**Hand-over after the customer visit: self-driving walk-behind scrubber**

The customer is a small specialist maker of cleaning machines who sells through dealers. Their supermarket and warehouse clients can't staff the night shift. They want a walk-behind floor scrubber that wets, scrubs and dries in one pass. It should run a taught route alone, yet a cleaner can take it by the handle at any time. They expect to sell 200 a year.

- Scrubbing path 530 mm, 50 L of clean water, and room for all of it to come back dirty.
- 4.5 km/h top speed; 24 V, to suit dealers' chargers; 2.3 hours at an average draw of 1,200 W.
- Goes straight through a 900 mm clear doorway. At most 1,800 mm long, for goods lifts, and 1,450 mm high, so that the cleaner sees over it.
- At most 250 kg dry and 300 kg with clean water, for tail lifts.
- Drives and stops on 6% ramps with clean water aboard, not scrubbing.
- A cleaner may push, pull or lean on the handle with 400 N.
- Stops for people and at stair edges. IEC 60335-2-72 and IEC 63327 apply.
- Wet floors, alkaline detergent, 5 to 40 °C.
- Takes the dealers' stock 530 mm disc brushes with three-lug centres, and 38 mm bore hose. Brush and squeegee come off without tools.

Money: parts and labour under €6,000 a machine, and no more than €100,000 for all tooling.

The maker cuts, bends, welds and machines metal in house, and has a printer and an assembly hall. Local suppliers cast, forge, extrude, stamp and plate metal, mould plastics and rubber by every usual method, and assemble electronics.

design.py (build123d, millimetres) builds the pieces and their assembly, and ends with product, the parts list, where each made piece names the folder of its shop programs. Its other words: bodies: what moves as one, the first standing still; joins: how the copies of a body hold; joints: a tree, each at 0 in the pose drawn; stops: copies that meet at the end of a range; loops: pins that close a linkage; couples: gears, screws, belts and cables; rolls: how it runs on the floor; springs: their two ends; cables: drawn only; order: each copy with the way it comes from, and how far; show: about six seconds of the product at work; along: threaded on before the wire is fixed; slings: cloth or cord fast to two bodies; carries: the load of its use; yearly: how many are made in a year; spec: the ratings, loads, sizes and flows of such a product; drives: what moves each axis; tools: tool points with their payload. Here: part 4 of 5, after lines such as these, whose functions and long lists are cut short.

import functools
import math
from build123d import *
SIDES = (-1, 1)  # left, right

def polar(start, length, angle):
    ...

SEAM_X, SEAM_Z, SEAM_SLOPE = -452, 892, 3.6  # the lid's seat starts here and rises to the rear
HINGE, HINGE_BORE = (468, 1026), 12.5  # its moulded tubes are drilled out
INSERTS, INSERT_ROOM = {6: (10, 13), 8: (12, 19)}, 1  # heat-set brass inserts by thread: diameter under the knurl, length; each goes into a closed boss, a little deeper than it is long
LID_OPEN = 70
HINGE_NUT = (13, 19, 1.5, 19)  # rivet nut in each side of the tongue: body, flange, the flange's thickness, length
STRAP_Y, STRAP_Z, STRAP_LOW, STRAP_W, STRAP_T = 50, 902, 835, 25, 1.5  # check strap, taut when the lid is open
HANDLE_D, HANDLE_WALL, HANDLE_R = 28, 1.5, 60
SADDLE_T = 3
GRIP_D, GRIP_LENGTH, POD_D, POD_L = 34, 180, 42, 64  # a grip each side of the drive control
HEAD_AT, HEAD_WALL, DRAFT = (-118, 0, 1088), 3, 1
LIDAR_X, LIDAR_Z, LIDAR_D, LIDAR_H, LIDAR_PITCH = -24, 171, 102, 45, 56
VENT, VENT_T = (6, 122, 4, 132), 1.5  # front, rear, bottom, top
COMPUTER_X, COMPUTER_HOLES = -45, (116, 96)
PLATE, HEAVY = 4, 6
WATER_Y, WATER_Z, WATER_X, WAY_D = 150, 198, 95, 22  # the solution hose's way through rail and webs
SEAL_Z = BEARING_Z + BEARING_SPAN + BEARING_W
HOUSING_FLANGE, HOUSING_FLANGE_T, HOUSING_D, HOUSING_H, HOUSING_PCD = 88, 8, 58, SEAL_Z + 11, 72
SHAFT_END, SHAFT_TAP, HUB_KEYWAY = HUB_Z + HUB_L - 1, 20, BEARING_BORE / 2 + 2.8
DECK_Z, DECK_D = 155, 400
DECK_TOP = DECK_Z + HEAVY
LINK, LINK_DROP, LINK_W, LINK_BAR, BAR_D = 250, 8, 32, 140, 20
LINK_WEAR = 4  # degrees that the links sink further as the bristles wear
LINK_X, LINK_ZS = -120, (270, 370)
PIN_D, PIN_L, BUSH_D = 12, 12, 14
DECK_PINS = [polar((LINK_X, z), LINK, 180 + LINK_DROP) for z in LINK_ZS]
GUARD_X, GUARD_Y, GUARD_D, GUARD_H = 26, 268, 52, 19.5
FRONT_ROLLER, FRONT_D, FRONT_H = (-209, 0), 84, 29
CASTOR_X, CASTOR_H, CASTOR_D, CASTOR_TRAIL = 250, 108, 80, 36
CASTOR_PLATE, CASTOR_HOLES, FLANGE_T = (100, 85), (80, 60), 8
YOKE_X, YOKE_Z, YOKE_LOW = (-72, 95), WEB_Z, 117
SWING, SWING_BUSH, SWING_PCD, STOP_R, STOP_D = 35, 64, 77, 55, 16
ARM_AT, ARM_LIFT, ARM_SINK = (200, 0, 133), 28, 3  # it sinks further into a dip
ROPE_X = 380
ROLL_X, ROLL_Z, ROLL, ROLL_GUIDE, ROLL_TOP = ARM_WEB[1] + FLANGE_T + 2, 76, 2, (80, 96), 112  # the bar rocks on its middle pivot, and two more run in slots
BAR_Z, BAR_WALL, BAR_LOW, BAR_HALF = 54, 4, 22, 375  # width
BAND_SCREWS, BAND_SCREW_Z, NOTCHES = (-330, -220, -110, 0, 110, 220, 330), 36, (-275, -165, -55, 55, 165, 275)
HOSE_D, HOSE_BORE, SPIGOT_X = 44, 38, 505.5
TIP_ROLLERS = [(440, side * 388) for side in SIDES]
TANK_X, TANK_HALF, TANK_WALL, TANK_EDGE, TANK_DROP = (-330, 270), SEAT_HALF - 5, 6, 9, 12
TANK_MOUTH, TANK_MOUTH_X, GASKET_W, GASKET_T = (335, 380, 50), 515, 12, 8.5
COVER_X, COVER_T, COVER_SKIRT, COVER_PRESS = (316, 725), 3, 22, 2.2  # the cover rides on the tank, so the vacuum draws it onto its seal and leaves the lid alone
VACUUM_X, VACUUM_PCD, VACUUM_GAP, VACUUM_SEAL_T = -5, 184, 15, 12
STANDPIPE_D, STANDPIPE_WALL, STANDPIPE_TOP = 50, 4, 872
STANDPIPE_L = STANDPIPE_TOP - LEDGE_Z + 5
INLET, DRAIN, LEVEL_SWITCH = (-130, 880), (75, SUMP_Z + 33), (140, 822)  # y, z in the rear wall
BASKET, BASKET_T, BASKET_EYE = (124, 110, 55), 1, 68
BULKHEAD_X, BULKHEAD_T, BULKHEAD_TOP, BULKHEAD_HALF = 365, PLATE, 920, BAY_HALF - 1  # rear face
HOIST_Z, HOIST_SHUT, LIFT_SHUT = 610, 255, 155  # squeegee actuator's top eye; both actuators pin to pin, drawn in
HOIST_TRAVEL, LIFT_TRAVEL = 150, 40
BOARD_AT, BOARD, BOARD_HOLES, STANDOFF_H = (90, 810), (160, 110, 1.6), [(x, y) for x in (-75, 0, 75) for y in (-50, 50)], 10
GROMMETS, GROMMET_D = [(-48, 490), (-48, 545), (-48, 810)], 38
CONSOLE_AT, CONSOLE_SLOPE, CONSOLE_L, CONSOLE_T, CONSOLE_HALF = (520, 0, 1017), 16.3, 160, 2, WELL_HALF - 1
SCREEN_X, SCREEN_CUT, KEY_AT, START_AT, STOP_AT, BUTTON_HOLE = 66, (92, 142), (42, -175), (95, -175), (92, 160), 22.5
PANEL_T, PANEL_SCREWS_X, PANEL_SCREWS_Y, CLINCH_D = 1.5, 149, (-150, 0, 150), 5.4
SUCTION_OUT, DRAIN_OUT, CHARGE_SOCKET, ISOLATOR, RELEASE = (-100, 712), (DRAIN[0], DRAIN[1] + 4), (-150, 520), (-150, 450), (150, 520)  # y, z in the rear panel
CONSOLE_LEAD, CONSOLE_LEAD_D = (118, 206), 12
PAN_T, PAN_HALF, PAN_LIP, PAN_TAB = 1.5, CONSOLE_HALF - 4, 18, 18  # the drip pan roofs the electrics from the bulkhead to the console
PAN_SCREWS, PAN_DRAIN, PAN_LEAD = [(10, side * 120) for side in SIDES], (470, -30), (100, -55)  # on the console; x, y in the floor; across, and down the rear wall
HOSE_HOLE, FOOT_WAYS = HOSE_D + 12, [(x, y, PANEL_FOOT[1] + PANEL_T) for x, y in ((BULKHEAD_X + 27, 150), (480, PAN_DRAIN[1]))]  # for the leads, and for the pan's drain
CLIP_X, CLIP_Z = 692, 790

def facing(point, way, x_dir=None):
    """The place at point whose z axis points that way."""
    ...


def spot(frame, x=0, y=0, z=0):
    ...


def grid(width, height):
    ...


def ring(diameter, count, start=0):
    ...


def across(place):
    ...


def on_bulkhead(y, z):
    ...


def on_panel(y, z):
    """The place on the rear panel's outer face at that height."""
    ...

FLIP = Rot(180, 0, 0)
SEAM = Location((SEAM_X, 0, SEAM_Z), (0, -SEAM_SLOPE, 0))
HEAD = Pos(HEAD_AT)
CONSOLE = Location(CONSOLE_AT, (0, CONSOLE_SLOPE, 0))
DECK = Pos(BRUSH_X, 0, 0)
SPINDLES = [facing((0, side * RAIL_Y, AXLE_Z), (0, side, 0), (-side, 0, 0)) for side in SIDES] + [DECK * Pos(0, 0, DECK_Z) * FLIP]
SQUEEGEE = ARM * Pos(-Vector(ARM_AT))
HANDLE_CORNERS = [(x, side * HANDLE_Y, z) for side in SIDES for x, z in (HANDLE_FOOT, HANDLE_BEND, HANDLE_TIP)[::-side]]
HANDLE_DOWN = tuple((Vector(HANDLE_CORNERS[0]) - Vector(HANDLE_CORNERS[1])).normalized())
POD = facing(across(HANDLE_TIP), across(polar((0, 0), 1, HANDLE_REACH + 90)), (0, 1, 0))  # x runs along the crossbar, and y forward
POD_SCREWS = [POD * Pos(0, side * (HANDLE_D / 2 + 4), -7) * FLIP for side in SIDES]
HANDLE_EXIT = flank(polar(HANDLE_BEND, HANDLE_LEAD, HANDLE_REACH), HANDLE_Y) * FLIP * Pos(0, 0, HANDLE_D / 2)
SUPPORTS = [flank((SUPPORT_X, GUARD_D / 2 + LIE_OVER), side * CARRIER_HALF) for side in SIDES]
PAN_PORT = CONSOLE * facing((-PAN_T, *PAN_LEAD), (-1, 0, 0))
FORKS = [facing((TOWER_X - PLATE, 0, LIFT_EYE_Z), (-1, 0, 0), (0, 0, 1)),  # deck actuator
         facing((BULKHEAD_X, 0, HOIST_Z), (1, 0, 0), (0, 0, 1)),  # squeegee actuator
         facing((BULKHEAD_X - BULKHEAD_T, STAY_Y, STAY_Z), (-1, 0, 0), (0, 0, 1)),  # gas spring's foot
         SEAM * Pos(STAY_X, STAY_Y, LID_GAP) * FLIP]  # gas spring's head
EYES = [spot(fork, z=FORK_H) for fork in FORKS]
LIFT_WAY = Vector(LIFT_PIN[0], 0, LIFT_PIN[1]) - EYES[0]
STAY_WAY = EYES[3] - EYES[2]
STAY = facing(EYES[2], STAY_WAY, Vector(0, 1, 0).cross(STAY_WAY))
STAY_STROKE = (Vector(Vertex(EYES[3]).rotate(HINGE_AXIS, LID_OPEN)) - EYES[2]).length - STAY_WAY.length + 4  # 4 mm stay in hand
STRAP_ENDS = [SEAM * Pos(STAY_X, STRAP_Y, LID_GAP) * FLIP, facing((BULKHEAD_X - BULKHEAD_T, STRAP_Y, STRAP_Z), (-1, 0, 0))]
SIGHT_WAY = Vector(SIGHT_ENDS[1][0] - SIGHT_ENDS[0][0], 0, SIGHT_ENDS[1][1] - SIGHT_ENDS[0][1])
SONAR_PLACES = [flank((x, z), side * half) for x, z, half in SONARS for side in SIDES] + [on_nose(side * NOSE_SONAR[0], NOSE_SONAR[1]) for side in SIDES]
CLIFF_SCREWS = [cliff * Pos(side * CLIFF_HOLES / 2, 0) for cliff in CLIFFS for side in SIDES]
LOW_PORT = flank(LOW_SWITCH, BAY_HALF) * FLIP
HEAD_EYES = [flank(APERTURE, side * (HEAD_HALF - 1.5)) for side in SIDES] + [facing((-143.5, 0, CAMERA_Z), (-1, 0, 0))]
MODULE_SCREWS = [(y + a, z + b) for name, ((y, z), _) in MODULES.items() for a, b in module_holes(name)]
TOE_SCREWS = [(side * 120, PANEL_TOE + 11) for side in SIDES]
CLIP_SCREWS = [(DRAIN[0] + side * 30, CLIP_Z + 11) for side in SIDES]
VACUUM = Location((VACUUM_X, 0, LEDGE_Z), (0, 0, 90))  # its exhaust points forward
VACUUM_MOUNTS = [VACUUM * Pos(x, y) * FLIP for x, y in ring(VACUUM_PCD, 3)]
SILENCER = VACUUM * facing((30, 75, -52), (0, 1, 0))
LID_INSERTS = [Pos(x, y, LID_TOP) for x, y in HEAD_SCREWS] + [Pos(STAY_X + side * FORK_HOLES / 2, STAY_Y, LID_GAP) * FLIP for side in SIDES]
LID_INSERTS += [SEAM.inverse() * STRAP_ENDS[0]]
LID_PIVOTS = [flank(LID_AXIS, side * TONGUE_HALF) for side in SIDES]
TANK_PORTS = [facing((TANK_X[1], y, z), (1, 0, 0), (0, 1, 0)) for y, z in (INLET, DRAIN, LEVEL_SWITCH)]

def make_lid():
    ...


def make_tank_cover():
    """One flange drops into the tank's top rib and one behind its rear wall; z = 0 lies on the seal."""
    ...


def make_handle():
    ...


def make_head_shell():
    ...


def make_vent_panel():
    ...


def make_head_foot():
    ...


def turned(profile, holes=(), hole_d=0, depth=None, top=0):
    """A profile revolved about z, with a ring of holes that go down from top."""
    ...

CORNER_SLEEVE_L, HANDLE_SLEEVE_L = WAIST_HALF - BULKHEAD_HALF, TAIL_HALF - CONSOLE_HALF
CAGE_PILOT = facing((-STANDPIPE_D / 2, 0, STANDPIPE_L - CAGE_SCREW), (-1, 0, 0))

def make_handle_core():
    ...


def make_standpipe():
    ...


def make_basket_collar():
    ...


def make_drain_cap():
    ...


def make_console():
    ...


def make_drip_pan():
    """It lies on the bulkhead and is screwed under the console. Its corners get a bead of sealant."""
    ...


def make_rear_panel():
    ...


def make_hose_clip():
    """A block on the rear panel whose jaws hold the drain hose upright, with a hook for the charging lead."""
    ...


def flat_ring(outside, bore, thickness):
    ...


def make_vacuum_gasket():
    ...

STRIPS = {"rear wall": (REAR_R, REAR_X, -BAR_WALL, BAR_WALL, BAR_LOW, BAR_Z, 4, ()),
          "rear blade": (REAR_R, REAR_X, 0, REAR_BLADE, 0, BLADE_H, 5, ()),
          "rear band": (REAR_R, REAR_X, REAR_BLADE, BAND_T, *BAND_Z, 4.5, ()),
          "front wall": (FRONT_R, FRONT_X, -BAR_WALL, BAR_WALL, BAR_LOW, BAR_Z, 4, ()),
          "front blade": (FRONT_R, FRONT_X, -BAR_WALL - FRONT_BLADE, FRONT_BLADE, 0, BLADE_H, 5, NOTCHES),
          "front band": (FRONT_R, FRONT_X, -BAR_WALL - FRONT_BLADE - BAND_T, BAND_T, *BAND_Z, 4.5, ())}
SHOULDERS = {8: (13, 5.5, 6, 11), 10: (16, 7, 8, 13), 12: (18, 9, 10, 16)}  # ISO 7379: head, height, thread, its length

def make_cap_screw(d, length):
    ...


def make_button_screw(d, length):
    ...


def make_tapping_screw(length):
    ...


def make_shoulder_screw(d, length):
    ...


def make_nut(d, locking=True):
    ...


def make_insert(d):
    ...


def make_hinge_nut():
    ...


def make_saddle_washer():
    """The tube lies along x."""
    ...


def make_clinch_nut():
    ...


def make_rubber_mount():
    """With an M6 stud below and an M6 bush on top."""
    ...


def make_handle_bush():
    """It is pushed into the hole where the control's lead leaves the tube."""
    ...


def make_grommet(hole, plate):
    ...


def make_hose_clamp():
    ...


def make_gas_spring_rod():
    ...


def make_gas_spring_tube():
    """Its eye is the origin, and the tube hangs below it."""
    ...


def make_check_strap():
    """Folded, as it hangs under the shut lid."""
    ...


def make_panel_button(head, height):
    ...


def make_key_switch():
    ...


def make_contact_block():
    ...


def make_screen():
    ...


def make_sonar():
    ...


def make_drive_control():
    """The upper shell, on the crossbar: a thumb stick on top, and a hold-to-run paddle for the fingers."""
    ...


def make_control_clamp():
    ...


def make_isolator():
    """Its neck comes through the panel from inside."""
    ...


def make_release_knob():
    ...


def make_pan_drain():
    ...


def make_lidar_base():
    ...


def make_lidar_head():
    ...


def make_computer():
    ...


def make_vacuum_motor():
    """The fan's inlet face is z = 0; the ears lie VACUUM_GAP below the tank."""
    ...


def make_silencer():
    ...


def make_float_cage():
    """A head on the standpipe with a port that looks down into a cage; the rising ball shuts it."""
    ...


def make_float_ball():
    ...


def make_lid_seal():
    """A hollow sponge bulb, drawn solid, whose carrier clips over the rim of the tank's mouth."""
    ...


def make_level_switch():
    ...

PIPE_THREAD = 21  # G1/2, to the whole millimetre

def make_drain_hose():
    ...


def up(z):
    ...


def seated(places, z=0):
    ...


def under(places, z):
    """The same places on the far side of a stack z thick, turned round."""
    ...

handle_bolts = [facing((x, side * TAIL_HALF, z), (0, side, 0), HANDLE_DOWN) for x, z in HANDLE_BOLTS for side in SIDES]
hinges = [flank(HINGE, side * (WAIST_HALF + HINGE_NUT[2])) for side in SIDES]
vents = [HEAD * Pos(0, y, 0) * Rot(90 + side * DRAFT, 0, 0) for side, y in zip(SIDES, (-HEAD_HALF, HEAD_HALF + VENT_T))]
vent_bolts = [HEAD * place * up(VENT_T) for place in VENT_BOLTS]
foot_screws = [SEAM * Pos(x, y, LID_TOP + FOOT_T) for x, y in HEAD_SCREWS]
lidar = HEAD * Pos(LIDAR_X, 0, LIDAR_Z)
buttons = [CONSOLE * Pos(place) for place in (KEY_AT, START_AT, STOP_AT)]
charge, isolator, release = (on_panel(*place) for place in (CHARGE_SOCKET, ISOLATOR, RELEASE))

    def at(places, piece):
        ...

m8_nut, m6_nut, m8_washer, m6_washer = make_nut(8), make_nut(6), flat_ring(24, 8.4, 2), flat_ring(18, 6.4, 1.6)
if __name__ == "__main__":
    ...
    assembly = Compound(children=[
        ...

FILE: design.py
        under(TANK_PORTS, TANK_WALL + BASKET_T)[0] * make_basket_collar(),  # Basket collar-1
        *at([TANK_PORTS[2], LOW_PORT], make_level_switch()),  # Level switch
        Pos(VACUUM_X, 0, STANDPIPE_TOP - STANDPIPE_L) * make_standpipe(),  # Standpipe-1
        Pos(VACUUM_X, 0, STANDPIPE_TOP) * make_float_cage(),  # Float cage-1
        Pos(VACUUM_X, 0, STANDPIPE_TOP - STANDPIPE_L) * CAGE_PILOT * up(5) * make_tapping_screw(9.5),  # Cage screw-1
        Pos(VACUUM_X + 70, 0, STANDPIPE_TOP - 60) * make_float_ball(),  # Float ball-1
        *at(VACUUM_MOUNTS + [SEAM * place for place in LID_INSERTS] + CLIFF_SCREWS, make_insert(6)),  # Insert M6
        *at(VACUUM_MOUNTS, make_rubber_mount()),  # Vacuum mount
        VACUUM * up(-VACUUM_SEAL_T) * make_vacuum_gasket(),  # Vacuum gasket-1
        VACUUM * up(-8) * make_vacuum_motor(),  # Vacuum motor-1
        *at(seated(VACUUM_MOUNTS, VACUUM_GAP + 4), make_cap_screw(6, 12)),  # Vacuum screw

        SILENCER * make_silencer(),  # Exhaust silencer-1
        SEAM * Pos(TANK_MOUTH_X, 0, -TANK_DROP) * make_lid_seal(),  # Lid seal-1
        SEAM * up(GASKET_T - COVER_PRESS - TANK_DROP) * make_tank_cover(),  # Tank cover-1

        Pos() * make_handle(),  # Handle-1
        *at([POD * facing((side * (POD_L / 2 + 2), 0, 0), (side, 0, 0)) for side in SIDES], flat_ring(GRIP_D, HANDLE_D - 1, GRIP_LENGTH)),  # Grip
        POD * make_drive_control(),  # Drive control-1
        POD * make_control_clamp(),  # Control clamp-1
        *at(POD_SCREWS, make_cap_screw(4, 16)),  # Control screw
        *at([facing(HANDLE_CORNERS[k], HANDLE_DOWN, (0, 1, 0)) for k in (0, -1)], make_handle_core()),  # Handle core
        *at(handle_bolts, make_saddle_washer()),  # Saddle washer
        HANDLE_EXIT * make_handle_bush(),  # Handle bush-1
        *at(seated(handle_bolts, SADDLE_T + HANDLE_D), make_button_screw(8, 90)),  # Handle bolt
        *at(under(handle_bolts, HANDLE_SLEEVE_L + CONSOLE_T), m8_nut),  # Handle nut
        CONSOLE * make_console(),  # Console-1
        *at([CONSOLE * Pos(PANEL_SCREWS_X, y, -CONSOLE_T) * FLIP for y in PANEL_SCREWS_Y] + [CONSOLE * Pos(x, y, -CONSOLE_T - PAN_T) * FLIP for x, y in PAN_SCREWS], make_clinch_nut()),  # Console nut
        CONSOLE * Pos(CONSOLE_LEAD) * make_grommet(CONSOLE_LEAD_D, CONSOLE_T),  # Console grommet-1
        Pos() * make_drip_pan(),  # Drip pan-1
        *at([CONSOLE * Pos(place) for place in PAN_SCREWS], make_button_screw(4, 8)),  # Pan screw
        Pos(*PAN_DRAIN, BULKHEAD_TOP + PAN_T) * make_pan_drain(),  # Pan drain-1
        CONSOLE * Pos(SCREEN_X, 0) * make_screen(),  # Touch screen-1
        buttons[0] * make_key_switch(),  # Key switch-1
        buttons[1] * make_panel_button(24, 18),  # Start button-1
        buttons[2] * make_panel_button(40, 32),  # Stop button-1
        *at(seated(buttons, -CONSOLE_T), make_contact_block()),  # Contact block
        Pos() * make_rear_panel(),  # Rear panel-1
        *at([on_panel(*SUCTION_OUT), on_panel(*DRAIN_OUT)], make_grommet(HOSE_HOLE, PANEL_T)),  # Hose grommet
        *at([Pos(way) for way in FOOT_WAYS] + [PAN_PORT], make_grommet(WAY_D, PANEL_T)),  # Panel grommet
        *at([on_bulkhead(y, z) * up(PANEL_T) for y, z in TOE_SCREWS] + [CONSOLE * Pos(PANEL_SCREWS_X, y, PANEL_T) for y in PANEL_SCREWS_Y], make_button_screw(4, 8)),  # Panel screw
        charge * turned([(0, -22), (11, -22), (11, 0), (15, 0), (15, 8), (8, 8), (8, -4), (0, -4)]),  # Charge socket-1
        charge * turned([(0, 2), (7.7, 2), (8.2, 3), (8.2, 8), (15, 8), (14, 11), (0, 11)]),  # Socket cap-1
        isolator * make_isolator(),  # Battery isolator-1
        release * make_release_knob(),  # Brake release-1
        *at([isolator] + under([charge, release], PANEL_T), flat_ring(28, 22, 5)),  # Socket nut
        Pos() * make_hose_clip(),  # Hose clip-1
        *at(under([on_panel(y, z) for y, z in CLIP_SCREWS], PANEL_T), make_tapping_screw(9.5)),  # Clip screw
        Pos() * make_drain_hose(),  # Drain hose-1
        TANK_PORTS[1] * up(22) * Rot(0, 0, -90) * make_hose_clamp(),  # Hose clamp-1
        Pos(CLIP_X, DRAIN[0], CLIP_Z + 22) * make_drain_cap(),  # Drain cap-1

        SEAM * make_lid(),  # Lid-1
        *at([SEAM * place for place in LID_PIVOTS], make_hinge_nut()),  # Hinge insert
        *at(hinges, flat_ring(24, 13, 3)),  # Hinge washer
        *at(seated(hinges, 3), make_shoulder_screw(PIN_D, 60)),  # Hinge screw
        STAY * make_gas_spring_rod(),  # Gas spring rod-1
        STAY * up(STAY_WAY.length) * make_gas_spring_tube(),  # Gas spring tube-1
        Pos() * make_check_strap(),  # Check strap-1
        *at(seated(STRAP_ENDS, STRAP_T), m6_washer),  # Strap washer
        STRAP_ENDS[0] * up(STRAP_T + 1.6) * make_button_screw(6, 10),  # Strap screw-1
        STRAP_ENDS[1] * up(STRAP_T + 1.6) * make_button_screw(6, 16),  # Strap bolt-1
        under(STRAP_ENDS, BULKHEAD_T)[1] * m6_nut,  # Strap nut-1
        HEAD * make_head_foot(),  # Head foot-1
        *at(foot_screws, m6_washer),  # Foot washer
        *at(seated(foot_screws, 1.6), make_button_screw(6, 16)),  # Foot screw
        HEAD * Pos(COMPUTER_X, 0, 2) * make_computer(),  # Computer-1
        *at([HEAD * Pos(COMPUTER_X + x, y, 4) for x, y in grid(*COMPUTER_HOLES)], make_tapping_screw(13)),  # Computer screw
        HEAD * make_head_shell(),  # Head shell-1
        *at(vents, make_vent_panel()),  # Vent panel
        *at(vent_bolts[:2], make_button_screw(4, 12)),  # Vent bolt
        *at(under(vent_bolts[:2], VENT_T + HEAD_WALL), make_nut(4)),  # Vent nut
        *at(vent_bolts[2:], make_button_screw(4, 10)),  # Vent screw
        *at(seated(vent_bolts[2:], -VENT_T - HEAD_WALL - 0.1), turned([(2, -4), (2.5, -4), (2.5, 0), (2, 0)])),  # Vent insert
        HEAD * HEAD_EYES[2] * make_sonar(),  # Camera-1
        lidar * make_lidar_base(),  # Lidar base-1
        lidar * make_lidar_head(),  # Lidar head-1
        *at([lidar * Pos(x, y, -HEAD_WALL) * FLIP for x, y in grid(LIDAR_PITCH, LIDAR_PITCH)], make_cap_screw(4, 10)),  # Lidar screw
    ])


def copies(name, *numbers):
    """Names of copies: copies("Fork", 4) gives all four, copies("Fork", 2, 3) the second to the third."""
    first, last = (1, *numbers)[-2:] if numbers else (1, 1)
    return [f"{name}-{k}" for k in range(first, last + 1)]


def made(name, material, finish, **more):
    return {name: {"folder": name.lower().replace(" ", "_"), "material": material, "finish": finish, **more}}


def bought(name, sold_as, finish=None, material=None, grams=None, **more):
    given = {"finish": finish, "material": material, "grams": grams}
    return {name: {"bought": sold_as, **{k: v for k, v in given.items() if v}, **more}}


PITCHES = {3: 0.5, 4: 0.7, 6: 1, 8: 1.25, 10: 1.5, PIPE_THREAD: 1.814, 22: 1.5}


def thread(male, d, start, end):
    return {"male": male, "d": d, "pitch": PITCHES[d], "from": list(start), "to": list(end)}


def stud(d, start, end):
    return [thread(True, d, (0, 0, start), (0, 0, end))]


def nut_thread(d, start, end):
    return [thread(False, d, (0, 0, start), (0, 0, end))]


def pipe_threads(length=None):
    return [thread(False, PIPE_THREAD, (0, 0, 0), (13, 0, 0))] + ([thread(True, PIPE_THREAD, (length, 0, 0), (length + 12, 0, 0))] if length else [])


STEEL, STAINLESS, ALUMINIUM, ACETAL = "mild steel S235", "stainless steel 304", "aluminium 6061-T6", "acetal (POM)"
BLUE, GREY, BLACK, DARK = "#33a0d6 plastic", "#505c68 plastic", "black paint", "#2e3032 plastic"
WHEEL_DRIVE = "brushless gear motor 24 V 250 W, 3000 rpm, planetary gearbox 25:1, 16 mm hollow output, spring brake with hand release, 64-line encoder"
BRUSH_DRIVE = "dc gear motor 24 V 750 W, 2400 rpm, planetary gearbox 12:1, 16 mm hollow output"
LIFT_DRIVE = f"electric linear actuator 24 V, 1000 N, 6 mm/s, stroke {LIFT_TRAVEL}, self-locking, end switches"
HOIST_DRIVE = f"electric linear actuator 24 V, 300 N, 30 mm/s, stroke {HOIST_TRAVEL}, self-locking, end switches"
CASTOR, WHEEL, BRUSH = "heavy-duty swivel castor, 80 mm polyamide wheel, plate 100 x 85, height 108, 150 kg", "drive wheel 200 x 50, non-marking rubber on aluminium, 20 mm keyed bore", "disc brush 530 mm, polypropylene, three-lug centre with retaining spring"
LIDAR, GAS_SPRING, FLOAT = "360 degree lidar with brushless scan motor, 12 V 5 W, 10 Hz, 25 m", "gas spring 8/19 with eyes, 180 N, stroke 220", "float shut-off cage with ball, for a 50 mm standpipe"
MOTOR_THREADS = [thread(False, 6, (x, y, -HEAVY), (x, y, -HEAVY - 15)) for x, y in ring(HOUSING_PCD, 4, 45)]

pieces = {}
for entry in [
    *[made(name, STEEL, BLACK) for name in ("Floor plate", "Side rail", "Axle web", "Castor beam", "Castor post", "Swing stop", "Link tower", "Tower brace", "Body lug", "Bulkhead", "Deck link", "Link bar",
                                            "Lift lug", "Deck plate", "Deck cheek", "Roller carrier", "Yoke", "Squeegee arm", "Arm plate", "Squeegee carrier", "Fender rod", "Battery clamp")],
    *[made(name, STEEL, "zinc steel") for name in ("Fork", "Castor flange")],
    *[made(name, STAINLESS, "stainless steel") for name in ("Handle", "End washer", "Seal sleeve", "Bearing spacer", "Lug plate", "Rear band", "Front band", "Debris basket", "Basket collar",
                                                           "Corner sleeve", "Handle sleeve")],
    *[made(name, STAINLESS, "#3a403c paint") for name in ("Squeegee plate", "Rear wall", "Front wall", "Squeegee spigot")],
    *[made(name, "HDPE", BLUE) for name in ("Left body", "Right body", "Locating cone", "Fill cap")],
    *[made(name, "HDPE", GREY) for name in ("Lid", "Recovery tank", "Standpipe", "Tank spigot")],
    *[made(name, "rubber NR", "#3c3e3a rubber") for name in ("Rear blade", "Front blade")],
    made("Vacuum gasket", "foam", "black foam"),  # closed-cell EPDM
    *[made(name, "ABS", DARK) for name in ("Shroud", "Battery tray", "Head foot")],
    made("Hose clip", "PA12", "black plastic"),
    *[made(name, ACETAL, finish) for name, finish in (("Swing bush", "black plastic"), ("Drain cap", "black plastic"), ("Guard roller", "white plastic"), ("Front roller", "#2f6ea6 plastic"))],
    *[made(name, ALUMINIUM, "aluminium") for name in ("Spindle housing", "Brush hub", "Handle core")],
    made("Tip roller", ACETAL, "#7c7f78 plastic", folder="guard_roller"), made("Support wheel", ACETAL, "black plastic", folder="guard_roller"),
    made("Spindle shaft", "stainless steel 420", "stainless steel"),
    made("Head shell", "ABS", "#dcdcdc paint"), *[made(name, "aluminium 5052-H32", "aluminium") for name in ("Vent panel", "Tank cover", "Drip pan")],
    made("Console", STEEL, "dark grey paint"), made("Rear panel", STEEL, "#33a0d6 paint"), made("Controller board", "FR4", "green"),

    *[bought(name, "BEARING 6204") for name in ("Bearing inner ring", "Bearing outer ring")],
    *[bought(name, size, "stainless steel", "stainless steel A2") for name, size in (
        ("Fork screw", "ISO7380 M6x16"), ("Fork nut", "ISO7040 M6"), ("Lid fork screw", "ISO7380 M6x10"), ("Strap screw", "ISO7380 M6x10"), ("Strap bolt", "ISO7380 M6x16"), ("Strap nut", "ISO7040 M6"),
        ("Fork pin", "ISO4762 M6x35"), ("Fork pin nut", "ISO7040 M6"), ("End screw", "ISO7380 M8x20"), ("Housing screw", "ISO4762 M6x25"),
        ("Pivot nut", "ISO7040 M10"), ("Lift pin", "ISO4762 M6x40"), ("Lift pin nut", "ISO7040 M6"), ("Lug screw", "ISO4762 M6x16"), ("Shroud screw", "ISO7380 M6x12"),
        ("Carrier screw", "ISO7380 M6x10"), ("Roller nut", "ISO4032 M8"), ("Post screw", "ISO10642 M6x20"), ("Castor screw", "ISO4762 M8x12"), ("Bush screw", "ISO4762 M4x12"),
        ("Nozzle nut", "ISO4032 M10"), ("Spring post nut", "ISO7040 M6"), ("Rope eye nut", "ISO4032 M6"), ("Rod nut", "ISO4032 M8"), ("Console nut", "CLINCH M4"),
        ("Band screw", "ISO7380 M4x12"), ("Body screw", "ISO4017 M8x20"), ("Corner bolt", "ISO4017 M8x110"), ("Corner nut", "ISO7040 M8"), ("Valve screw", "ISO4762 M3x6"),
        ("Clamp rod", "ROD M8x250"), ("Clamp nut", "ISO7040 M8"), ("Module screw", "ISO4762 M4x8"), ("Board screw", "ISO4762 M3x6"), ("Vacuum screw", "ISO4762 M6x12"),
        ("Handle bolt", "ISO7380 M8x90"), ("Handle nut", "ISO7040 M8"), ("Panel screw", "ISO7380 M4x8"), ("Clip screw", "TAPPING 3.5x9.5"), ("Foot screw", "ISO7380 M6x16"),
        ("Computer screw", "TAPPING 3.5x13"), ("Vent screw", "ISO7380 M4x10"), ("Vent bolt", "ISO7380 M4x12"), ("Vent nut", "ISO10511 M4"),
        ("Lidar screw", "ISO4762 M4x10"), ("Cage screw", "TAPPING 3.5x9.5"), ("Cliff screw", "ISO4762 M6x25"), ("Control screw", "ISO4762 M4x16"), ("Pan screw", "ISO7380 M4x8"))],
    bought("Vent insert", "INSERT M4x4"), bought("Spigot ring", "ORING 35x2", "black rubber", "rubber EPDM"),
    *[bought(name, sold_as, "stainless steel", "stainless steel") for name, sold_as in (
        ("Shroud washer", "large washer M6, ISO 7093"), ("Strap washer", "large washer M6, ISO 7093"), ("Foot washer", "large washer M6, ISO 7093"),
        ("Corner washer", "large washer M8, ISO 7093"), ("Hinge washer", "washer 13 x 24 x 3"), ("Lock washer", "serrated safety washer M8, 8.4 x 13 x 0.8"),
        ("Body washer", "large washer M8, ISO 7093"), ("Saddle washer", "saddle washer M8 for 28 mm tube"), ("Roll shim", "shim ring 13 x 19 x 1.5, DIN 988"),
        ("Hub key", "parallel key A 6x6x25, DIN 6885"), ("Drive key", "parallel key A 5x5x25, DIN 6885"))],
    *[bought(name, f"shoulder screw {d} x {length}, M{SHOULDERS[d][2]}, ISO 7379", "stainless steel", "stainless steel", threads=stud(SHOULDERS[d][2], -length, -length - SHOULDERS[d][3]))
      for name, d, length in (("Pivot screw", PIN_D, PIN_L), ("Roller screw", 10, 20), ("Spring post", 8, 10), ("Hinge screw", PIN_D, 60))],
    *[bought(name, f"knurled heat-set brass insert M{d} x {INSERTS[d][1]}", "brass", "brass", threads=nut_thread(d, 0, -INSERTS[d][1])) for name, d in (("Insert M6", 6), ("Body insert", 8))],
    bought("Hinge insert", "bulbing rivet nut M10 for plastics, grip 4 to 7, A2", "stainless steel", "stainless steel 304", threads=nut_thread(10, HINGE_NUT[2], -HINGE_NUT[3])),
    bought("Shaft seal", "radial shaft seal 25x40x7, NBR", "black rubber", "rubber NBR", 9),
    bought("Pivot bush", "flanged polymer bush 12 x 14 x 10", "dark grey plastic", "acetal", 2),
    bought("Wheel motor", WHEEL_DRIVE, BLACK, "aluminium and steel", 3300, threads=MOTOR_THREADS),
    bought("Wheel brake and encoder", WHEEL_DRIVE, "zinc steel", "steel", 750), bought("Wheel motor output", WHEEL_DRIVE, "steel", "steel", 150),
    bought("Brush motor", BRUSH_DRIVE, BLACK, "aluminium and steel", 11500, threads=MOTOR_THREADS), bought("Brush motor output", BRUSH_DRIVE, "steel", "steel", 150),
    bought("Wheel rim", WHEEL, "#b4b7bd paint", "aluminium", 1050), bought("Tyre", WHEEL, "#26272b rubber", "rubber", 550),
    bought("Brush back", BRUSH, "dark grey plastic", "PP", 2300), bought("Bristles", BRUSH, "#d2d0ca plastic", "PP", 900),
    bought("Deck actuator", LIFT_DRIVE, "aluminium", "aluminium and steel", 700), bought("Deck actuator rod", LIFT_DRIVE, "chrome", "stainless steel", 200),
    bought("Squeegee actuator", HOIST_DRIVE, "aluminium", "aluminium and steel", 780), bought("Squeegee actuator rod", HOIST_DRIVE, "chrome", "stainless steel", 320),
    bought("Castor plate", CASTOR, "blackened steel", "zinc steel", 295), bought("Castor fork", CASTOR, "blackened steel", "zinc steel", 256), bought("Castor wheel", CASTOR, "#55575a plastic", "PA6", 101),
    bought("Carrier knob", "star knob 42, M6x10 stud, long neck", "black plastic", "PA6", 45, threads=stud(6, 0, -10)),
    bought("Squeegee knob", "star knob 42, M8x20 stud", "black plastic", "PA6", 32, threads=stud(8, 0, -20)),
    bought("Knob nut", "hexagon weld nut M8, DIN 929", "stainless steel", STAINLESS, threads=nut_thread(8, 0, 6.5)),
    bought("Rope eye", "eye bolt M6", "stainless steel", "stainless steel", threads=stud(6, 0, -12)),
    bought("Vacuum mount", "rubber mount 20 x 15, M6 stud and M6 bush", "black rubber", "rubber NR", 15, threads=stud(6, 0, -10) + nut_thread(6, VACUUM_GAP, VACUUM_GAP - 9)),
    bought("Centring spring", "extension spring with eyes, 1.4 x 12, free length 85, 1 N/mm", "stainless steel", "stainless spring steel 301", 18),
    bought("Water nozzle", "hose tail 12 mm, M10", "brass", "brass", 22, threads=stud(10, 0, -16)),
    bought("Sonar", "ultrasonic range sensor, 12 V, IP67, 16 mm body", "black plastic", "PBT", 18),
    bought("Camera", "wide-angle camera module, USB 5 V, 16 mm body", "black plastic", "PBT", 20),
    bought("Cliff sensor", "laser time-of-flight switch 12 V, range 1.5 m, IP67, closed while it sees the floor", "black plastic", "PBT", 35),
    bought("Safety edge", "self-adhesive safety edge 25 x 5, EPDM, 8k2 end resistor, IP67", "#2e3032 rubber", "rubber EPDM", 90),
    bought("Drive control", "handlebar drive control 5 V, IP65: hold-to-run paddle, and thumb stick for speed, reverse and steering", "black plastic", "PA6", 70,
           threads=[thread(False, 4, (0, y, 0.5), (0, y, 11)) for y in (-HANDLE_D / 2 - 4, HANDLE_D / 2 + 4)]),
    bought("Control clamp", "handlebar clamp for 28 mm tube", "black plastic", "PA6", 5),
    bought("Brake release", "pull knob with twist lock and two Bowden cables, M22", "black plastic", "PA6", 260, threads=stud(22, 0, -16)),
    bought("Hose tail", "push-in rubber tank connector for a 32 mm hole and a 25 mm hose", "black rubber", "rubber EPDM", 14),
    bought("Pan drain", "skin fitting M10 with 9 mm hose tail", "black plastic", "acetal", 3, threads=stud(10, 0, -14)),
    bought("Sight elbow", "push-in tank elbow, 16 mm stem to 12 mm tube", "#2484b4 plastic", "acetal", 14), bought("Sight tube", "clear PVC tube 12 x 8", "clear", "PVC", 25),
    bought("Tank elbow", "tank outlet, 16 mm stem, with 12 mm hose tail", "black plastic", "PP", 22),
    bought("Tank tee", "tank outlet, 16 mm stem, with 12 mm hose tail and G1/2 nipple", "black plastic", "PP", 28, threads=[thread(True, PIPE_THREAD, (24, 0, 0), (36, 0, 0))]),
    bought("Ball valve", "mini ball valve G1/2, male to female, T handle", "brass", "brass", 140, threads=pipe_threads(50)),
    bought("Water filter", "line strainer G1/2, 80 mesh stainless, screw bowl", "black plastic", "PP", 95, threads=pipe_threads(76)),
    bought("Solenoid valve", "water solenoid valve G1/2 to 12 mm hose, 24 V 6 W, shut at rest, direct acting", "black plastic", "PA6", 160, threads=pipe_threads()),
    bought("Battery", "deep-cycle AGM lead battery 12 V 120 Ah, 330 x 175 x 240, M8 terminals", "dark grey plastic", "lead and ABS", 35000),
    bought("Terminal cover", "push-on battery terminal cover", "black rubber", "rubber EPDM", 12), bought("Terminal fuse", "battery terminal fuse 150 A under its push-on cover", "red rubber", "rubber EPDM", 70),
    bought("Battery isolator", "battery isolator switch 48 V 200 A, M22", "red plastic", "PA6", 150, threads=stud(22, 0, 8)),
    bought("Traction driver", "dual brushless motor driver 24 V, 2 x 30 A, CAN, throttle and stop inputs, brake outputs", "aluminium", "aluminium", 700),
    bought("Tool driver", "dual dc motor driver 24 V, 60 A and 30 A, CAN, current sensing", "aluminium", "aluminium", 700),
    bought("Contactor", "dc contactor 24 V coil, 150 A", "black plastic", "PA6", 420), bought("Main fuse", "ANL fuse 100 A in its holder", "black plastic", "PA6", 110),
    bought("Converter", "isolated dc converter 24 V to 12 V, 10 A, cuts off under 21 V", "aluminium", "aluminium", 320),
    bought("Fuse box", "box for four blade fuses with separate inputs, 32 V: 5, 5, 10 and 25 A", "black plastic", "PA6", 120),
    bought("Safety relay", "two-channel safety relay 24 V with safety-edge input, prompt and 1.2 s delayed contacts, manual reset", "yellow plastic", "PA6", 220),
    bought("Standoff", "hexagon standoff M3 x 10, male to female", "brass", "brass", threads=stud(3, 0, -6) + nut_thread(3, STANDOFF_H, STANDOFF_H - 7)),
    *[bought(name, f"rubber grommet for a {hole} mm hole in {plate} mm plate", "black rubber", "rubber EPDM", grams) for name, hole, plate, grams in (
        ("Grommet", GROMMET_D, PLATE, 8), ("Chassis grommet", WAY_D, PLATE, 4), ("Rail grommet", WAY_D, HEAVY, 4), ("Panel grommet", WAY_D, PANEL_T, 3), ("Hose grommet", HOSE_HOLE, PANEL_T, 9),
        ("Console grommet", CONSOLE_LEAD_D, CONSOLE_T, 1))],
    bought("Port bushing", "rubber tank bushing for a 22 mm hole and a 16 mm stem", "black rubber", "rubber EPDM", 3),
    bought("Hose clamp", "worm-drive hose clip 32 to 50, DIN 3017", "stainless steel", "stainless steel", 22),
    bought("Lid seal", "clip-on edge seal for a 6 mm rim, soft hollow bulb of EPDM sponge, joined to a ring", "black foam", "foam", 120),
    bought("Level switch", "side-entry float switch, 24 V 0.5 A, push-in 16 mm", "white plastic", "PP", 20),
    bought("Float cage", FLOAT, "white plastic", "PP", 140), bought("Float ball", FLOAT, "white plastic", "PP", 12, rattles=True),
    bought("Vacuum motor", "bypass vacuum motor 24 V 400 W, two stages, 145 mm fan, 11 kPa, thermal cut-out", "zinc steel", "steel", 2600),
    bought("Exhaust silencer", "foam-lined rubber exhaust silencer, push-on for a 34 mm horn", "black rubber", "rubber EPDM", 120),
    bought("Grip", "foam grip sleeve 27 x 34", "black foam", "foam", 13), bought("Handle bush", "push-in rubber cable grommet for an 8 mm hole", "black rubber", "rubber EPDM", 1),
    bought("Touch screen", "5 inch touch panel 12 V 4 W, IP65, snap-in", "black plastic", "PC", 380),
    bought("Key switch", "panel key switch 22 mm, 2 positions", "blackened steel", "zinc", 45, threads=stud(22, 0, -16)),
    bought("Start button", "push button 22 mm", "green plastic", "PA6", 16, threads=stud(22, 0, -16)),
    bought("Stop button", "emergency stop button 22 mm, 40 mm head, twist release", "red plastic", "PA6", 28, threads=stud(22, 0, -16)),
    bought("Contact block", "contact block with M22 locking ring, two contacts, 24 V 6 A", "grey plastic", "PA6", 32, threads=nut_thread(22, 0, -8)),
    bought("Charge socket", "charging socket 24 V 25 A with interlock pin, M22", "black plastic", "PA6", 35, threads=stud(22, 0, -22)),
    bought("Socket cap", "rubber cap for the charging socket", "black rubber", "rubber EPDM", 4), bought("Socket nut", "panel nut M22 x 1.5", "black plastic", "PA6", 3, threads=nut_thread(22, 0, 5)),
    bought("Drain hose", "reinforced drain hose, 38 mm bore", "#2a2c33 rubber", "rubber EPDM", 300, tube=HOSE_D),
    bought("Gas spring rod", GAS_SPRING, "chrome", "steel", 120), bought("Gas spring tube", GAS_SPRING, BLACK, "steel", 200),
    bought("Check strap", "polyester webbing check strap 25 mm with two eyelets, 3 kN", "black fabric", "fabric", 8),
    bought("Computer", "fanless navigation computer 12 V 15 W with inertial unit, CAN and WLAN", "black paint", "aluminium", 620),
    bought("Lidar base", LIDAR, "#0e2c4c plastic", "PC", 170, threads=[thread(False, 4, (x, y, 0), (x, y, 9)) for x, y in grid(LIDAR_PITCH, LIDAR_PITCH)]),
    bought("Lidar head", LIDAR, "#12507f plastic", "PC", 150),
]:
    pieces.update(entry)


def spindle_turning(k):
    return [f"{name}-{k}" for name in ("Spindle shaft", "Bearing spacer", "Seal sleeve", "Hub key", "Drive key", "End washer", "Lock washer", "End screw")] + copies("Bearing inner ring", 2 * k - 1, 2 * k)


def one(*names):
    return [f"{name}-1" for name in names]


def pivot_fixings(*numbers):
    return [f"{name}-{k}" for k in numbers for name in ("Pivot screw", "Pivot nut")]


bodies = {
    "frame": one("Floor plate", "Left body", "Right body"),
    "left wheel": spindle_turning(1) + one("Wheel motor output", "Wheel rim", "Tyre"),
    "right wheel": spindle_turning(2) + ["Wheel motor output-2", "Wheel rim-2", "Tyre-2"],
    "lower links": copies("Deck link", 2) + one("Link bar") + copies("Lift lug", 2) + copies("Pivot bush", 4),
    "upper links": copies("Deck link", 3, 4) + ["Link bar-2"] + copies("Pivot bush", 5, 8),
    "deck": one("Deck plate", "Brush motor", "Shroud", "Safety edge", "Water nozzle", "Nozzle nut", "Roller carrier", "Carrier screw", "Carrier knob") + copies("Deck cheek", 2) + pivot_fixings(3, 4, 7, 8)
    + ["Spindle housing-3", "Shaft seal-3", "Roller screw-5", "Roller nut-5"] + copies("Bearing outer ring", 5, 6) + copies("Housing screw", 9, 12) + copies("Shroud washer", 4) + copies("Shroud screw", 4)
    + copies("Roller screw", 2) + copies("Roller nut", 2),
    "brush": spindle_turning(3) + one("Brush motor output", "Brush hub", "Lug plate", "Brush back", "Bristles") + copies("Lug screw", 3),
    "deck actuator": one("Deck actuator"),
    "deck actuator rod": one("Deck actuator rod", "Lift pin", "Lift pin nut"),
    "castor fork": one("Castor fork"),
    "castor wheel": one("Castor wheel"),
    "yoke": one("Yoke", "Swing bush") + copies("Bush screw", 4) + ["Spring post-2", "Spring post nut-2"] + pivot_fixings(9, 10),
    "squeegee arm": one("Squeegee arm", "Arm plate", "Rope eye", "Rope eye nut") + copies("Fender rod", 2) + copies("Pivot bush", 9, 11),
    "squeegee": one("Squeegee carrier", "Squeegee plate", "Rear wall", "Front wall", "Rear blade", "Front blade", "Rear band", "Front band", "Squeegee spigot")
    + pivot_fixings(11, 12, 13) + copies("Pivot bush", 12, 13) + copies("Roll shim", 3) + copies("Band screw", 2 * len(BAND_SCREWS)) + copies("Squeegee knob", 2) + copies("Knob nut", 2)
    + [f"Roller {part}-{k}" for part in ("screw", "nut") for k in (3, 4, 6, 7)],
    "squeegee actuator rod": one("Squeegee actuator rod"),
    "lid": one("Lid", "Head foot", "Computer", "Head shell", "Camera", "Lidar base", "Strap washer", "Strap screw") + ["Fork-4", "Fork pin-4", "Fork pin nut-4"] + copies("Lid fork screw", 2) + copies("Insert M6", 4, 10)
    + copies("Hinge insert", 2) + copies("Hinge screw", 2) + copies("Hinge washer", 2) + copies("Foot screw", 4) + copies("Computer screw", 4) + copies("Vent panel", 2) + copies("Vent screw", 4) + copies("Vent insert", 4)
    + copies("Vent bolt", 2) + copies("Vent nut", 2) + copies("Foot washer", 4) + copies("Port bushing", 13, 15) + copies("Sonar", 7, 8) + copies("Lidar screw", 4),
    "lidar": one("Lidar head"),
    "gas spring rod": one("Gas spring rod"),
    "gas spring tube": one("Gas spring tube"),
    "front roller": one("Front roller"),
    "left deck roller": one("Guard roller"), "right deck roller": ["Guard roller-2"],
    "left tip roller": one("Tip roller"), "right tip roller": ["Tip roller-2"],
    "left support wheel": one("Support wheel"), "right support wheel": ["Support wheel-2"],
}

X, Y, Z = (1, 0, 0), (0, 1, 0), (0, 0, 1)
TIPPED, TRAILING = (tuple(spot(Rot(0, -ARM_LIFT, 0), *way)) for way in (Z, X))  # the raised squeegee's upright, and its way to the rear
LID_UP = tuple(spot(Rot(0, -SEAM_SLOPE, 0), z=1))
CONSOLE_UP = tuple(spot(Rot(0, CONSOLE_SLOPE, 0), z=1))


def joint(name, on, moves, at, axis, kind="hinge", **more):
    return {"name": name, "type": kind, "on": on, "moves": moves, "at": list(at), "axis": list(axis), **more}


HOIST_STROKE = spot(SQUEEGEE, ROPE_X, 0, BAR_Z + 25).Z - BAR_Z - 25
joints = [
    joint("left wheel", "frame", "left wheel", spot(SPINDLES[0], z=SEAL_Z), Y),
    joint("right wheel", "frame", "right wheel", spot(SPINDLES[1], z=SEAL_Z), Y),
    joint("deck lift", "frame", "lower links", (LINK_X, 0, LINK_ZS[0]), Y, range=[-LINK_WEAR, 2 * LINK_DROP]),
    joint("deck level", "lower links", "deck", across(DECK_PINS[0]), Y),
    joint("upper links", "frame", "upper links", (LINK_X, 0, LINK_ZS[1]), Y),
    joint("deck actuator swing", "frame", "deck actuator", EYES[0], Y),
    joint("deck actuator stroke", "deck actuator", "deck actuator rod", EYES[0], LIFT_WAY.normalized(), "slide", range=[LIFT_SHUT - LIFT_WAY.length, LIFT_SHUT + LIFT_TRAVEL - LIFT_WAY.length]),
    joint("brush", "deck", "brush", spot(SPINDLES[2], z=SEAL_Z), (0, 0, -1)),  # clockwise from above, which drives the lugs home
    joint("castor swivel", "frame", "castor fork", (CASTOR_X, 0, CASTOR_H - 10), Z),
    joint("castor wheel", "castor fork", "castor wheel", (CASTOR_X + CASTOR_TRAIL, 0, CASTOR_D / 2), Y),
    joint("squeegee swing", "frame", "yoke", (CASTOR_X, 0, YOKE_Z), Z, range=[-SWING, SWING], after={"squeegee lift": ARM_LIFT}),
    joint("squeegee lift", "yoke", "squeegee arm", ARM_AT, Y, range=[0, ARM_LIFT + ARM_SINK]),
    joint("squeegee roll", "squeegee arm", "squeegee", spot(SQUEEGEE, ROLL_X - 6, 0, ROLL_Z), TRAILING, range=[-ROLL, ROLL]),
    joint("squeegee actuator stroke", "frame", "squeegee actuator rod", EYES[1], (0, 0, -1), "slide", range=[0, HOIST_TRAVEL]),  # the housing also sways on its pin
    joint("lid", "frame", "lid", across(HINGE), Y, range=[0, LID_OPEN], holds_by=["Gas spring rod-1", "Gas spring tube-1"]),  # it holds the lid up from 35 degrees on
    joint("gas spring swing", "frame", "gas spring rod", EYES[2], Y),
    joint("gas spring stroke", "gas spring rod", "gas spring tube", EYES[2], STAY_WAY.normalized(), "slide", range=[-5, STAY_STROKE]),
    joint("lidar scan", "lid", "lidar", spot(HEAD, LIDAR_X, 0, LIDAR_Z + 20), Z),
    joint("front roller", "deck", "front roller", spot(DECK, *FRONT_ROLLER, DECK_TOP + 15), Z),
    *[joint(f"{hand} deck roller", "deck", f"{hand} deck roller", spot(DECK, GUARD_X, side * GUARD_Y, DECK_Z - 10), Z) for hand, side in zip(("left", "right"), SIDES)],
    *[joint(f"{hand} tip roller", "squeegee", f"{hand} tip roller", spot(SQUEEGEE, *place, BAR_Z + 14), TIPPED) for hand, place in zip(("left", "right"), TIP_ROLLERS)],
    *[joint(f"{hand} support wheel", "squeegee", f"{hand} support wheel", spot(SQUEEGEE * place, z=10), Y) for hand, place in zip(("left", "right"), SUPPORTS)],
]


def joined(kind, piece, *others):
    return [[other, piece, kind] for group in others for other in ([group] if isinstance(group, str) else group)]


HALVES = one("Left body", "Right body")
PORTS = [*zip(3 * HALVES, copies("Sonar", 6)), *zip(2 * HALVES[:1] + HALVES, copies("Sight elbow", 2) + one("Tank elbow", "Tank tee")),
         ("Recovery tank-1", "Level switch-1"), (HALVES[1], "Level switch-2"), *[("Head shell-1", eye) for eye in copies("Sonar", 7, 8) + one("Camera")],
         *zip(HALVES + 2 * one("Rear panel"), copies("Sonar", 9, 12))]
joins = [
    # MIG fillet welds in steel, TIG in stainless
    *joined("weld", "Floor plate-1", copies("Side rail", 2), copies("Axle web", 2), copies("Body lug", 2), one("Castor beam", "Castor post", "Link tower", "Tower brace", "Bulkhead")),
    ["Tower brace-1", "Link tower-1", "weld"],
    *[pair for rail in copies("Side rail", 2) for pair in joined("weld", rail, copies("Axle web", 2), "Castor beam-1")],
    *joined("weld", "Castor beam-1", one("Castor post", "Swing stop")),
    *joined("weld", "Link bar-1", copies("Deck link", 2), copies("Lift lug", 2)), *joined("weld", "Link bar-2", copies("Deck link", 3, 4)),
    *joined("weld", "Deck plate-1", copies("Deck cheek", 2)), *joined("weld", "Squeegee arm-1", copies("Fender rod", 2), "Arm plate-1"),
    *joined("weld", "Squeegee plate-1", one("Rear wall", "Front wall", "Squeegee spigot"), copies("Knob nut", 2)), ["Basket collar-1", "Debris basket-1", "weld"],
    # Hot-air welds in polyethylene; none on the body has water behind it
    [*HALVES, "weld"], *[[cone, half, "weld"] for cone, half in zip(copies("Locating cone", 2), HALVES)],
    *joined("weld", "Recovery tank-1", copies("Tank spigot", 2), "Standpipe-1"),
    # The inserts are melted in, and their knurls stand 0.2 beyond what is drawn; the rivet nuts bulb out behind the lid's wall, and the console's nuts are clinched
    *[pair for k, half in enumerate(HALVES) for pair in joined("press", half, f"Body insert-{k + 1}", copies("Insert M6", 11 + 2 * k, 12 + 2 * k))],
    *joined("press", "Recovery tank-1", copies("Insert M6", 3)), *joined("press", "Lid-1", copies("Insert M6", 4, 10)), *joined("crimp", "Lid-1", copies("Hinge insert", 2)),
    *joined("press", "Head foot-1", copies("Vent insert", 4)), *joined("press", "Console-1", copies("Console nut", 3)), *joined("press", "Drip pan-1", copies("Console nut", 4, 5)),
    # Rubber and push-in fittings
    *[[tail, half, "press"] for tail, half in zip(copies("Hose tail", 2), HALVES)], ["Safety edge-1", "Shroud-1", "glue"], ["Control clamp-1", "Handle-1", "clamp"],
    *joined("press", "Sight tube-1", copies("Sight elbow", 2)), *joined("press", "Spigot ring-1", one("Tank spigot", "Basket collar")),
    *[pair for k, (wall, fitting) in enumerate(PORTS, 1) for pair in ([f"Port bushing-{k}", wall, "press"], [fitting, f"Port bushing-{k}", "press"])],
    # Bushes and seals are sold oversize, and the bearings sit on k5 and in M7; all are drawn at their nominal sizes
    *[[f"Pivot bush-{k}", holder, "press"] for k, holder in enumerate([f"Deck link-{n}" for n in (1, 2, 1, 2, 3, 4, 3, 4)] + one("Squeegee arm", "Squeegee arm", "Arm plate"), 1)],
    *[[f"Bearing {ring_name} ring-{k}", f"Spindle {seat}-{(k + 1) // 2}", "press"] for k in range(1, 7) for ring_name, seat in (("inner", "shaft"), ("outer", "housing"))],
    *[[f"Shaft seal-{k}", f"Spindle housing-{k}", "press"] for k in range(1, 4)],
    *joined("snap", "Bulkhead-1", copies("Grommet", 3)), *joined("snap", "Tower brace-1", copies("Grommet", 4, 5)),
    *joined("snap", "Rear panel-1", copies("Hose grommet", 2), copies("Panel grommet", 2)),
    *joined("snap", "Console-1", one("Touch screen", "Console grommet")), ["Panel grommet-3", "Drip pan-1", "snap"],
    *[[grommet, plate, "snap"] for grommet, plate in zip(copies("Chassis grommet", 4) + copies("Rail grommet", 3), 2 * one("Floor plate") + copies("Axle web", 2)[::-1] + one("Side rail") + 2 * ["Side rail-2"])],
    # Pushed on by hand; rubber and foam give
    ["Exhaust silencer-1", "Vacuum motor-1", "press"], ["Drain hose-1", "Tank spigot-2", "press"], ["Drain cap-1", "Drain hose-1", "press"], *joined("press", "Handle-1", copies("Grip", 2), "Handle bush-1"),

    *[[cover, battery, "press"] for cover, battery in zip(copies("Terminal cover", 3) + one("Terminal fuse"), 2 * copies("Battery", 2))], ["Socket cap-1", "Charge socket-1", "press"],
    ["Hose clamp-1", "Drain hose-1", "clamp"], ["Lid seal-1", "Recovery tank-1", "snap"],
    *[["Recovery tank-1", half, "rests"] for half in HALVES], ["Tank cover-1", "Lid seal-1", "rests"], ["Fill cap-1", HALVES[0], "rests"],
    ["Battery tray-1", "Floor plate-1", "rests"], *joined("rests", "Battery tray-1", copies("Battery", 2)),  # the clamp presses them down, between the tower's brace and the bulkhead
    # Each screw in a tapped hole or an insert that has no nut or lock washer gets medium threadlocker
]


def put(names, way=None, travel=0, **more):
    step = {"put": [names] if isinstance(names, str) else list(names), **more}
    return {**step, "from": list(way), "travel": travel} if way else step


def back(way):
    return tuple(-v for v in way)


def both_sides(name, first, travel, inward=False):
    """The left copy and then the right one, each from its own side, or from the middle."""
    return [put(f"{name}-{first + k}", (0, -side if inward else side, 0), travel) for k, side in enumerate(SIDES)]


def group(name, steps, way=None, travel=0, **more):
    return [{"group": name, "steps": steps}, put("@" + name, way, travel, **more)]


def spindle_steps(k):
    out = tuple(Plane(SPINDLES[k - 1]).z_dir)
    radial = tuple(Plane(SPINDLES[k - 1]).x_dir)
    bearing = [put([f"Bearing inner ring-{n}", f"Bearing outer ring-{n}"], back(out), SEAL_Z + 5) for n in (2 * k, 2 * k - 1)]
    steps = [put(f"Spindle housing-{k}"), put(f"Shaft seal-{k}", back(out), HOUSING_H + 5), bearing[0], put(f"Bearing spacer-{k}", back(out), SEAL_Z), bearing[1],
             put(f"Spindle shaft-{k}", back(out), SHAFT_END + 10), put(f"Seal sleeve-{k}", out, 50), put([f"Hub key-{k}", f"Drive key-{k}"], radial, 45)]
    return [*group(f"spindle {k}", steps, out, 45), put(copies("Housing screw", 4 * k - 3, 4 * k), out, SHAFT_END + 20)]


def hub_steps(k, hub):
    out = tuple(Plane(SPINDLES[k - 1]).z_dir)
    return [put(hub, out, 50), put(f"End washer-{k}", out, 15), put(f"Lock washer-{k}", out, 15), put(f"End screw-{k}", out, 30)]


def pivot_steps(first):
    return both_sides("Pivot screw", first, 35) + both_sides("Pivot nut", first, 14, inward=True)


def fork_steps(k):
    out = tuple(Plane(FORKS[k - 1]).z_dir)
    return [put(f"Fork-{k}", out, 40), put(copies("Fork screw", 2 * k - 1, 2 * k), out, 55), put(copies("Fork nut", 2 * k - 1, 2 * k), back(out), 20)]


def pin_steps(k):
    return [put(f"Fork pin-{k}", Y, 40), put(f"Fork pin nut-{k}", back(Y), 12)]


def half_steps(k, half, side):
    """A half of the body with its inserts, its cliff sensor and its hose tail; the right half then meets the left."""
    inward = (0, -side, 0)
    steps = [put(half), put([f"Body insert-{k + 1}", f"Hose tail-{k + 1}"], inward, 30), put(copies("Insert M6", 11 + 2 * k, 12 + 2 * k), back(inward), 30), put(f"Cliff sensor-{k + 1}", back(inward), 30),
             put(copies("Cliff screw", 2 * k + 1, 2 * k + 2), back(inward), 35)]
    return group(f"body half {k + 1}", steps, Y, 40) if k else steps


def band_steps(name, first, sign):
    radius = STRIPS[f"{name.lower()} wall"][0]
    ways = [tuple(spot(Rot(0, -ARM_LIFT, 0), *polar((0, 0), sign, math.degrees(s / radius)))) for s in BAND_SCREWS]
    return [put(f"{name} blade-1", back(TIPPED), 60), put(f"{name} band-1", back(TIPPED), 60), *[put(f"Band screw-{first + k}", way, 20) for k, way in enumerate(ways)]]


DOWNWARD, FRONTWARD = back(Z), back(X)
PANEL_OUT = tuple(Plane(on_panel(*CHARGE_SOCKET)).z_dir)
POD_UP = tuple(Plane(POD).z_dir)
CLIP_OUT = tuple(Plane(on_panel(DRAIN[0], CLIP_Z)).z_dir)
order = [
    # Chassis weldment
    put("Floor plate-1"), put(copies("Axle web", 2), DOWNWARD, 60), put("Castor beam-1", DOWNWARD, 60), *both_sides("Side rail", 1, 100), put(one("Castor post", "Swing stop"), DOWNWARD, 120),
    put(one("Link tower", "Bulkhead") + copies("Body lug", 2), Z, 30), put("Tower brace-1", X, 60),
    *fork_steps(1), *fork_steps(2), *fork_steps(3), put(copies("Grommet", 3), X, 60), *both_sides("Grommet", 4, 20),
    put(copies("Chassis grommet", 2), Z, 20), put("Chassis grommet-3", FRONTWARD, 20), put("Chassis grommet-4", X, 20), *both_sides("Rail grommet", 1, 20), put("Rail grommet-3", Y, 20),
    # Wheel drives
    *[step for k, side in enumerate(SIDES, 1) for step in (
        put([f"Wheel motor-{k}", f"Wheel brake and encoder-{k}", f"Wheel motor output-{k}"], path=[[0, -9 * side, 0], [0, 0, -150]]),
        *spindle_steps(k), *hub_steps(k, [f"Wheel rim-{k}", f"Tyre-{k}"]))],
    # Yoke and castor
    *group("yoke", [put("Yoke-1"), put("Swing bush-1", DOWNWARD, 60), put(copies("Bush screw", 4), DOWNWARD, 50)], DOWNWARD, 80),
    put("Centring spring-1", DOWNWARD, 60), put(copies("Spring post", 2), DOWNWARD, 60),
    *[put(f"Spring post nut-{k}", path=[[0, 0, 10], [-50 * side, 30, 0], [0, 0, -120]]) for k, side in enumerate(SIDES, 1)],
    put("Castor flange-1", DOWNWARD, 30), put(copies("Post screw", 4), DOWNWARD, 30),
    put(one("Castor plate", "Castor fork", "Castor wheel"), DOWNWARD, 30),
    *[put(f"Castor screw-{k}", path=[[0, 0, -16], [0, -80 if y < 0 else 80, 0], [0, 0, -80]]) for k, (_, y) in enumerate(grid(*CASTOR_HOLES), 1)],
    # Brush deck
    *group("lower links", [put("Link bar-1"), *both_sides("Lift lug", 1, 120), *both_sides("Deck link", 1, 30), *both_sides("Pivot bush", 1, 12, inward=True),
                           *both_sides("Pivot bush", 3, 12, inward=True)], FRONTWARD, 100), *pivot_steps(1),
    put(one("Deck actuator", "Deck actuator rod"), (-1, 0, 0.3), 200), *pin_steps(1), put("Lift pin-1", Y, 45), put("Lift pin nut-1", back(Y), 14),
    *group("upper links", [put("Link bar-2"), *both_sides("Deck link", 3, 30), *both_sides("Pivot bush", 5, 12, inward=True), *both_sides("Pivot bush", 7, 12, inward=True)], FRONTWARD, 100),
    *pivot_steps(5),
    *group("deck", [put("Deck plate-1"), put(copies("Deck cheek", 2), Z, 30), put(one("Brush motor", "Brush motor output"), Z, 220), *spindle_steps(3), *hub_steps(3, "Brush hub-1"),
                    put(copies("Guard roller", 2), DOWNWARD, 30), put(copies("Roller screw", 2), DOWNWARD, 45), put(copies("Roller nut", 2), Z, 20), put("Water nozzle-1", Z, 30), put("Nozzle nut-1", DOWNWARD, 20),
                    put("Roller carrier-1", Z, 30), put(one("Carrier screw", "Carrier knob"), Z, 30), put("Front roller-1", FRONTWARD, 80), put("Roller screw-5", Z, 50), put("Roller nut-5", DOWNWARD, 20),
                    put("Shroud-1", DOWNWARD, 120), put("Safety edge-1", FRONTWARD, 200), put(copies("Shroud washer", 4), DOWNWARD, 120), put(copies("Shroud screw", 4), DOWNWARD, 120),
                    put("Lug plate-1", DOWNWARD, 50), put(copies("Lug screw", 3), DOWNWARD, 60)], FRONTWARD, 300),
    *pivot_steps(3), *pivot_steps(7),
    # Electrics and batteries
    put(one("Traction driver", "Tool driver", "Contactor", "Main fuse", "Converter", "Safety relay", "Fuse box"), X, 80), put(copies("Module screw", len(MODULE_SCREWS)), X, 80),
    put(copies("Standoff", len(BOARD_HOLES)), X, 50), put("Controller board-1", X, 50), put(copies("Board screw", len(BOARD_HOLES)), X, 50),
    put(one("Squeegee actuator", "Squeegee actuator rod"), X, 80), *pin_steps(2),
    put("Battery tray-1", Z, 60), put(copies("Clamp rod", 2), Z, 60), put(copies("Rod nut", 2), DOWNWARD, 50),
    put("Battery-2", path=[[-170, 0, 0], [0, 0, 300]]), put("Battery-1", Z, 300), put("Battery clamp-1", Z, 60), put(copies("Clamp nut", 2), Z, 40),
    put(copies("Terminal cover", 3) + one("Terminal fuse"), Z, 30),
    # Body
    *group("body", [*[step for k, (half, side) in enumerate(zip(HALVES, SIDES)) for step in half_steps(k, half, side)],
                    *[put(f"{name}-{k}", tuple(Plane(place).z_dir), 40) for name in ("Port bushing", "Sonar") for k, place in enumerate(SONAR_PLACES, 1)],
                    *both_sides("Port bushing", 16, 40), *both_sides("Sonar", 9, 40),
                    *both_sides("Corner sleeve", 1, 100), *both_sides("Handle sleeve", 1, 60), *both_sides("Handle sleeve", 3, 60),
                    put(copies("Locating cone", 2), LID_UP, 30), put(copies("Port bushing", 7, 8), back(Y), 15),
                    *group("sight glass", [put("Sight tube-1"), put("Sight elbow-1", tuple(-SIGHT_WAY.normalized()), 20), put("Sight elbow-2", tuple(SIGHT_WAY.normalized()), 20)], back(Y), 40)],
           path=[[0, 0, 8], [-300, 0, 0], [0, 0, 750]]),
    *both_sides("Body washer", 1, 20, inward=True), *both_sides("Body screw", 1, 30, inward=True), *both_sides("Corner washer", 1, 20), *both_sides("Corner bolt", 1, 120),
    *both_sides("Corner washer", 3, 25, inward=True), *both_sides("Corner nut", 1, 25, inward=True),
    put("Port bushing-12", back(Y), 15), put("Level switch-2", back(Y), 60), put(copies("Port bushing", 9, 10), DOWNWARD, 20), put("Tank elbow-1", DOWNWARD, 60),
    *group("water valves", [put("Tank tee-1"), *[put(name, FRONTWARD, 20) for name in one("Ball valve", "Water filter", "Solenoid valve")]], DOWNWARD, 60), put(copies("Valve screw", 2), DOWNWARD, 12),
    put("Fill cap-1", Z, 30),
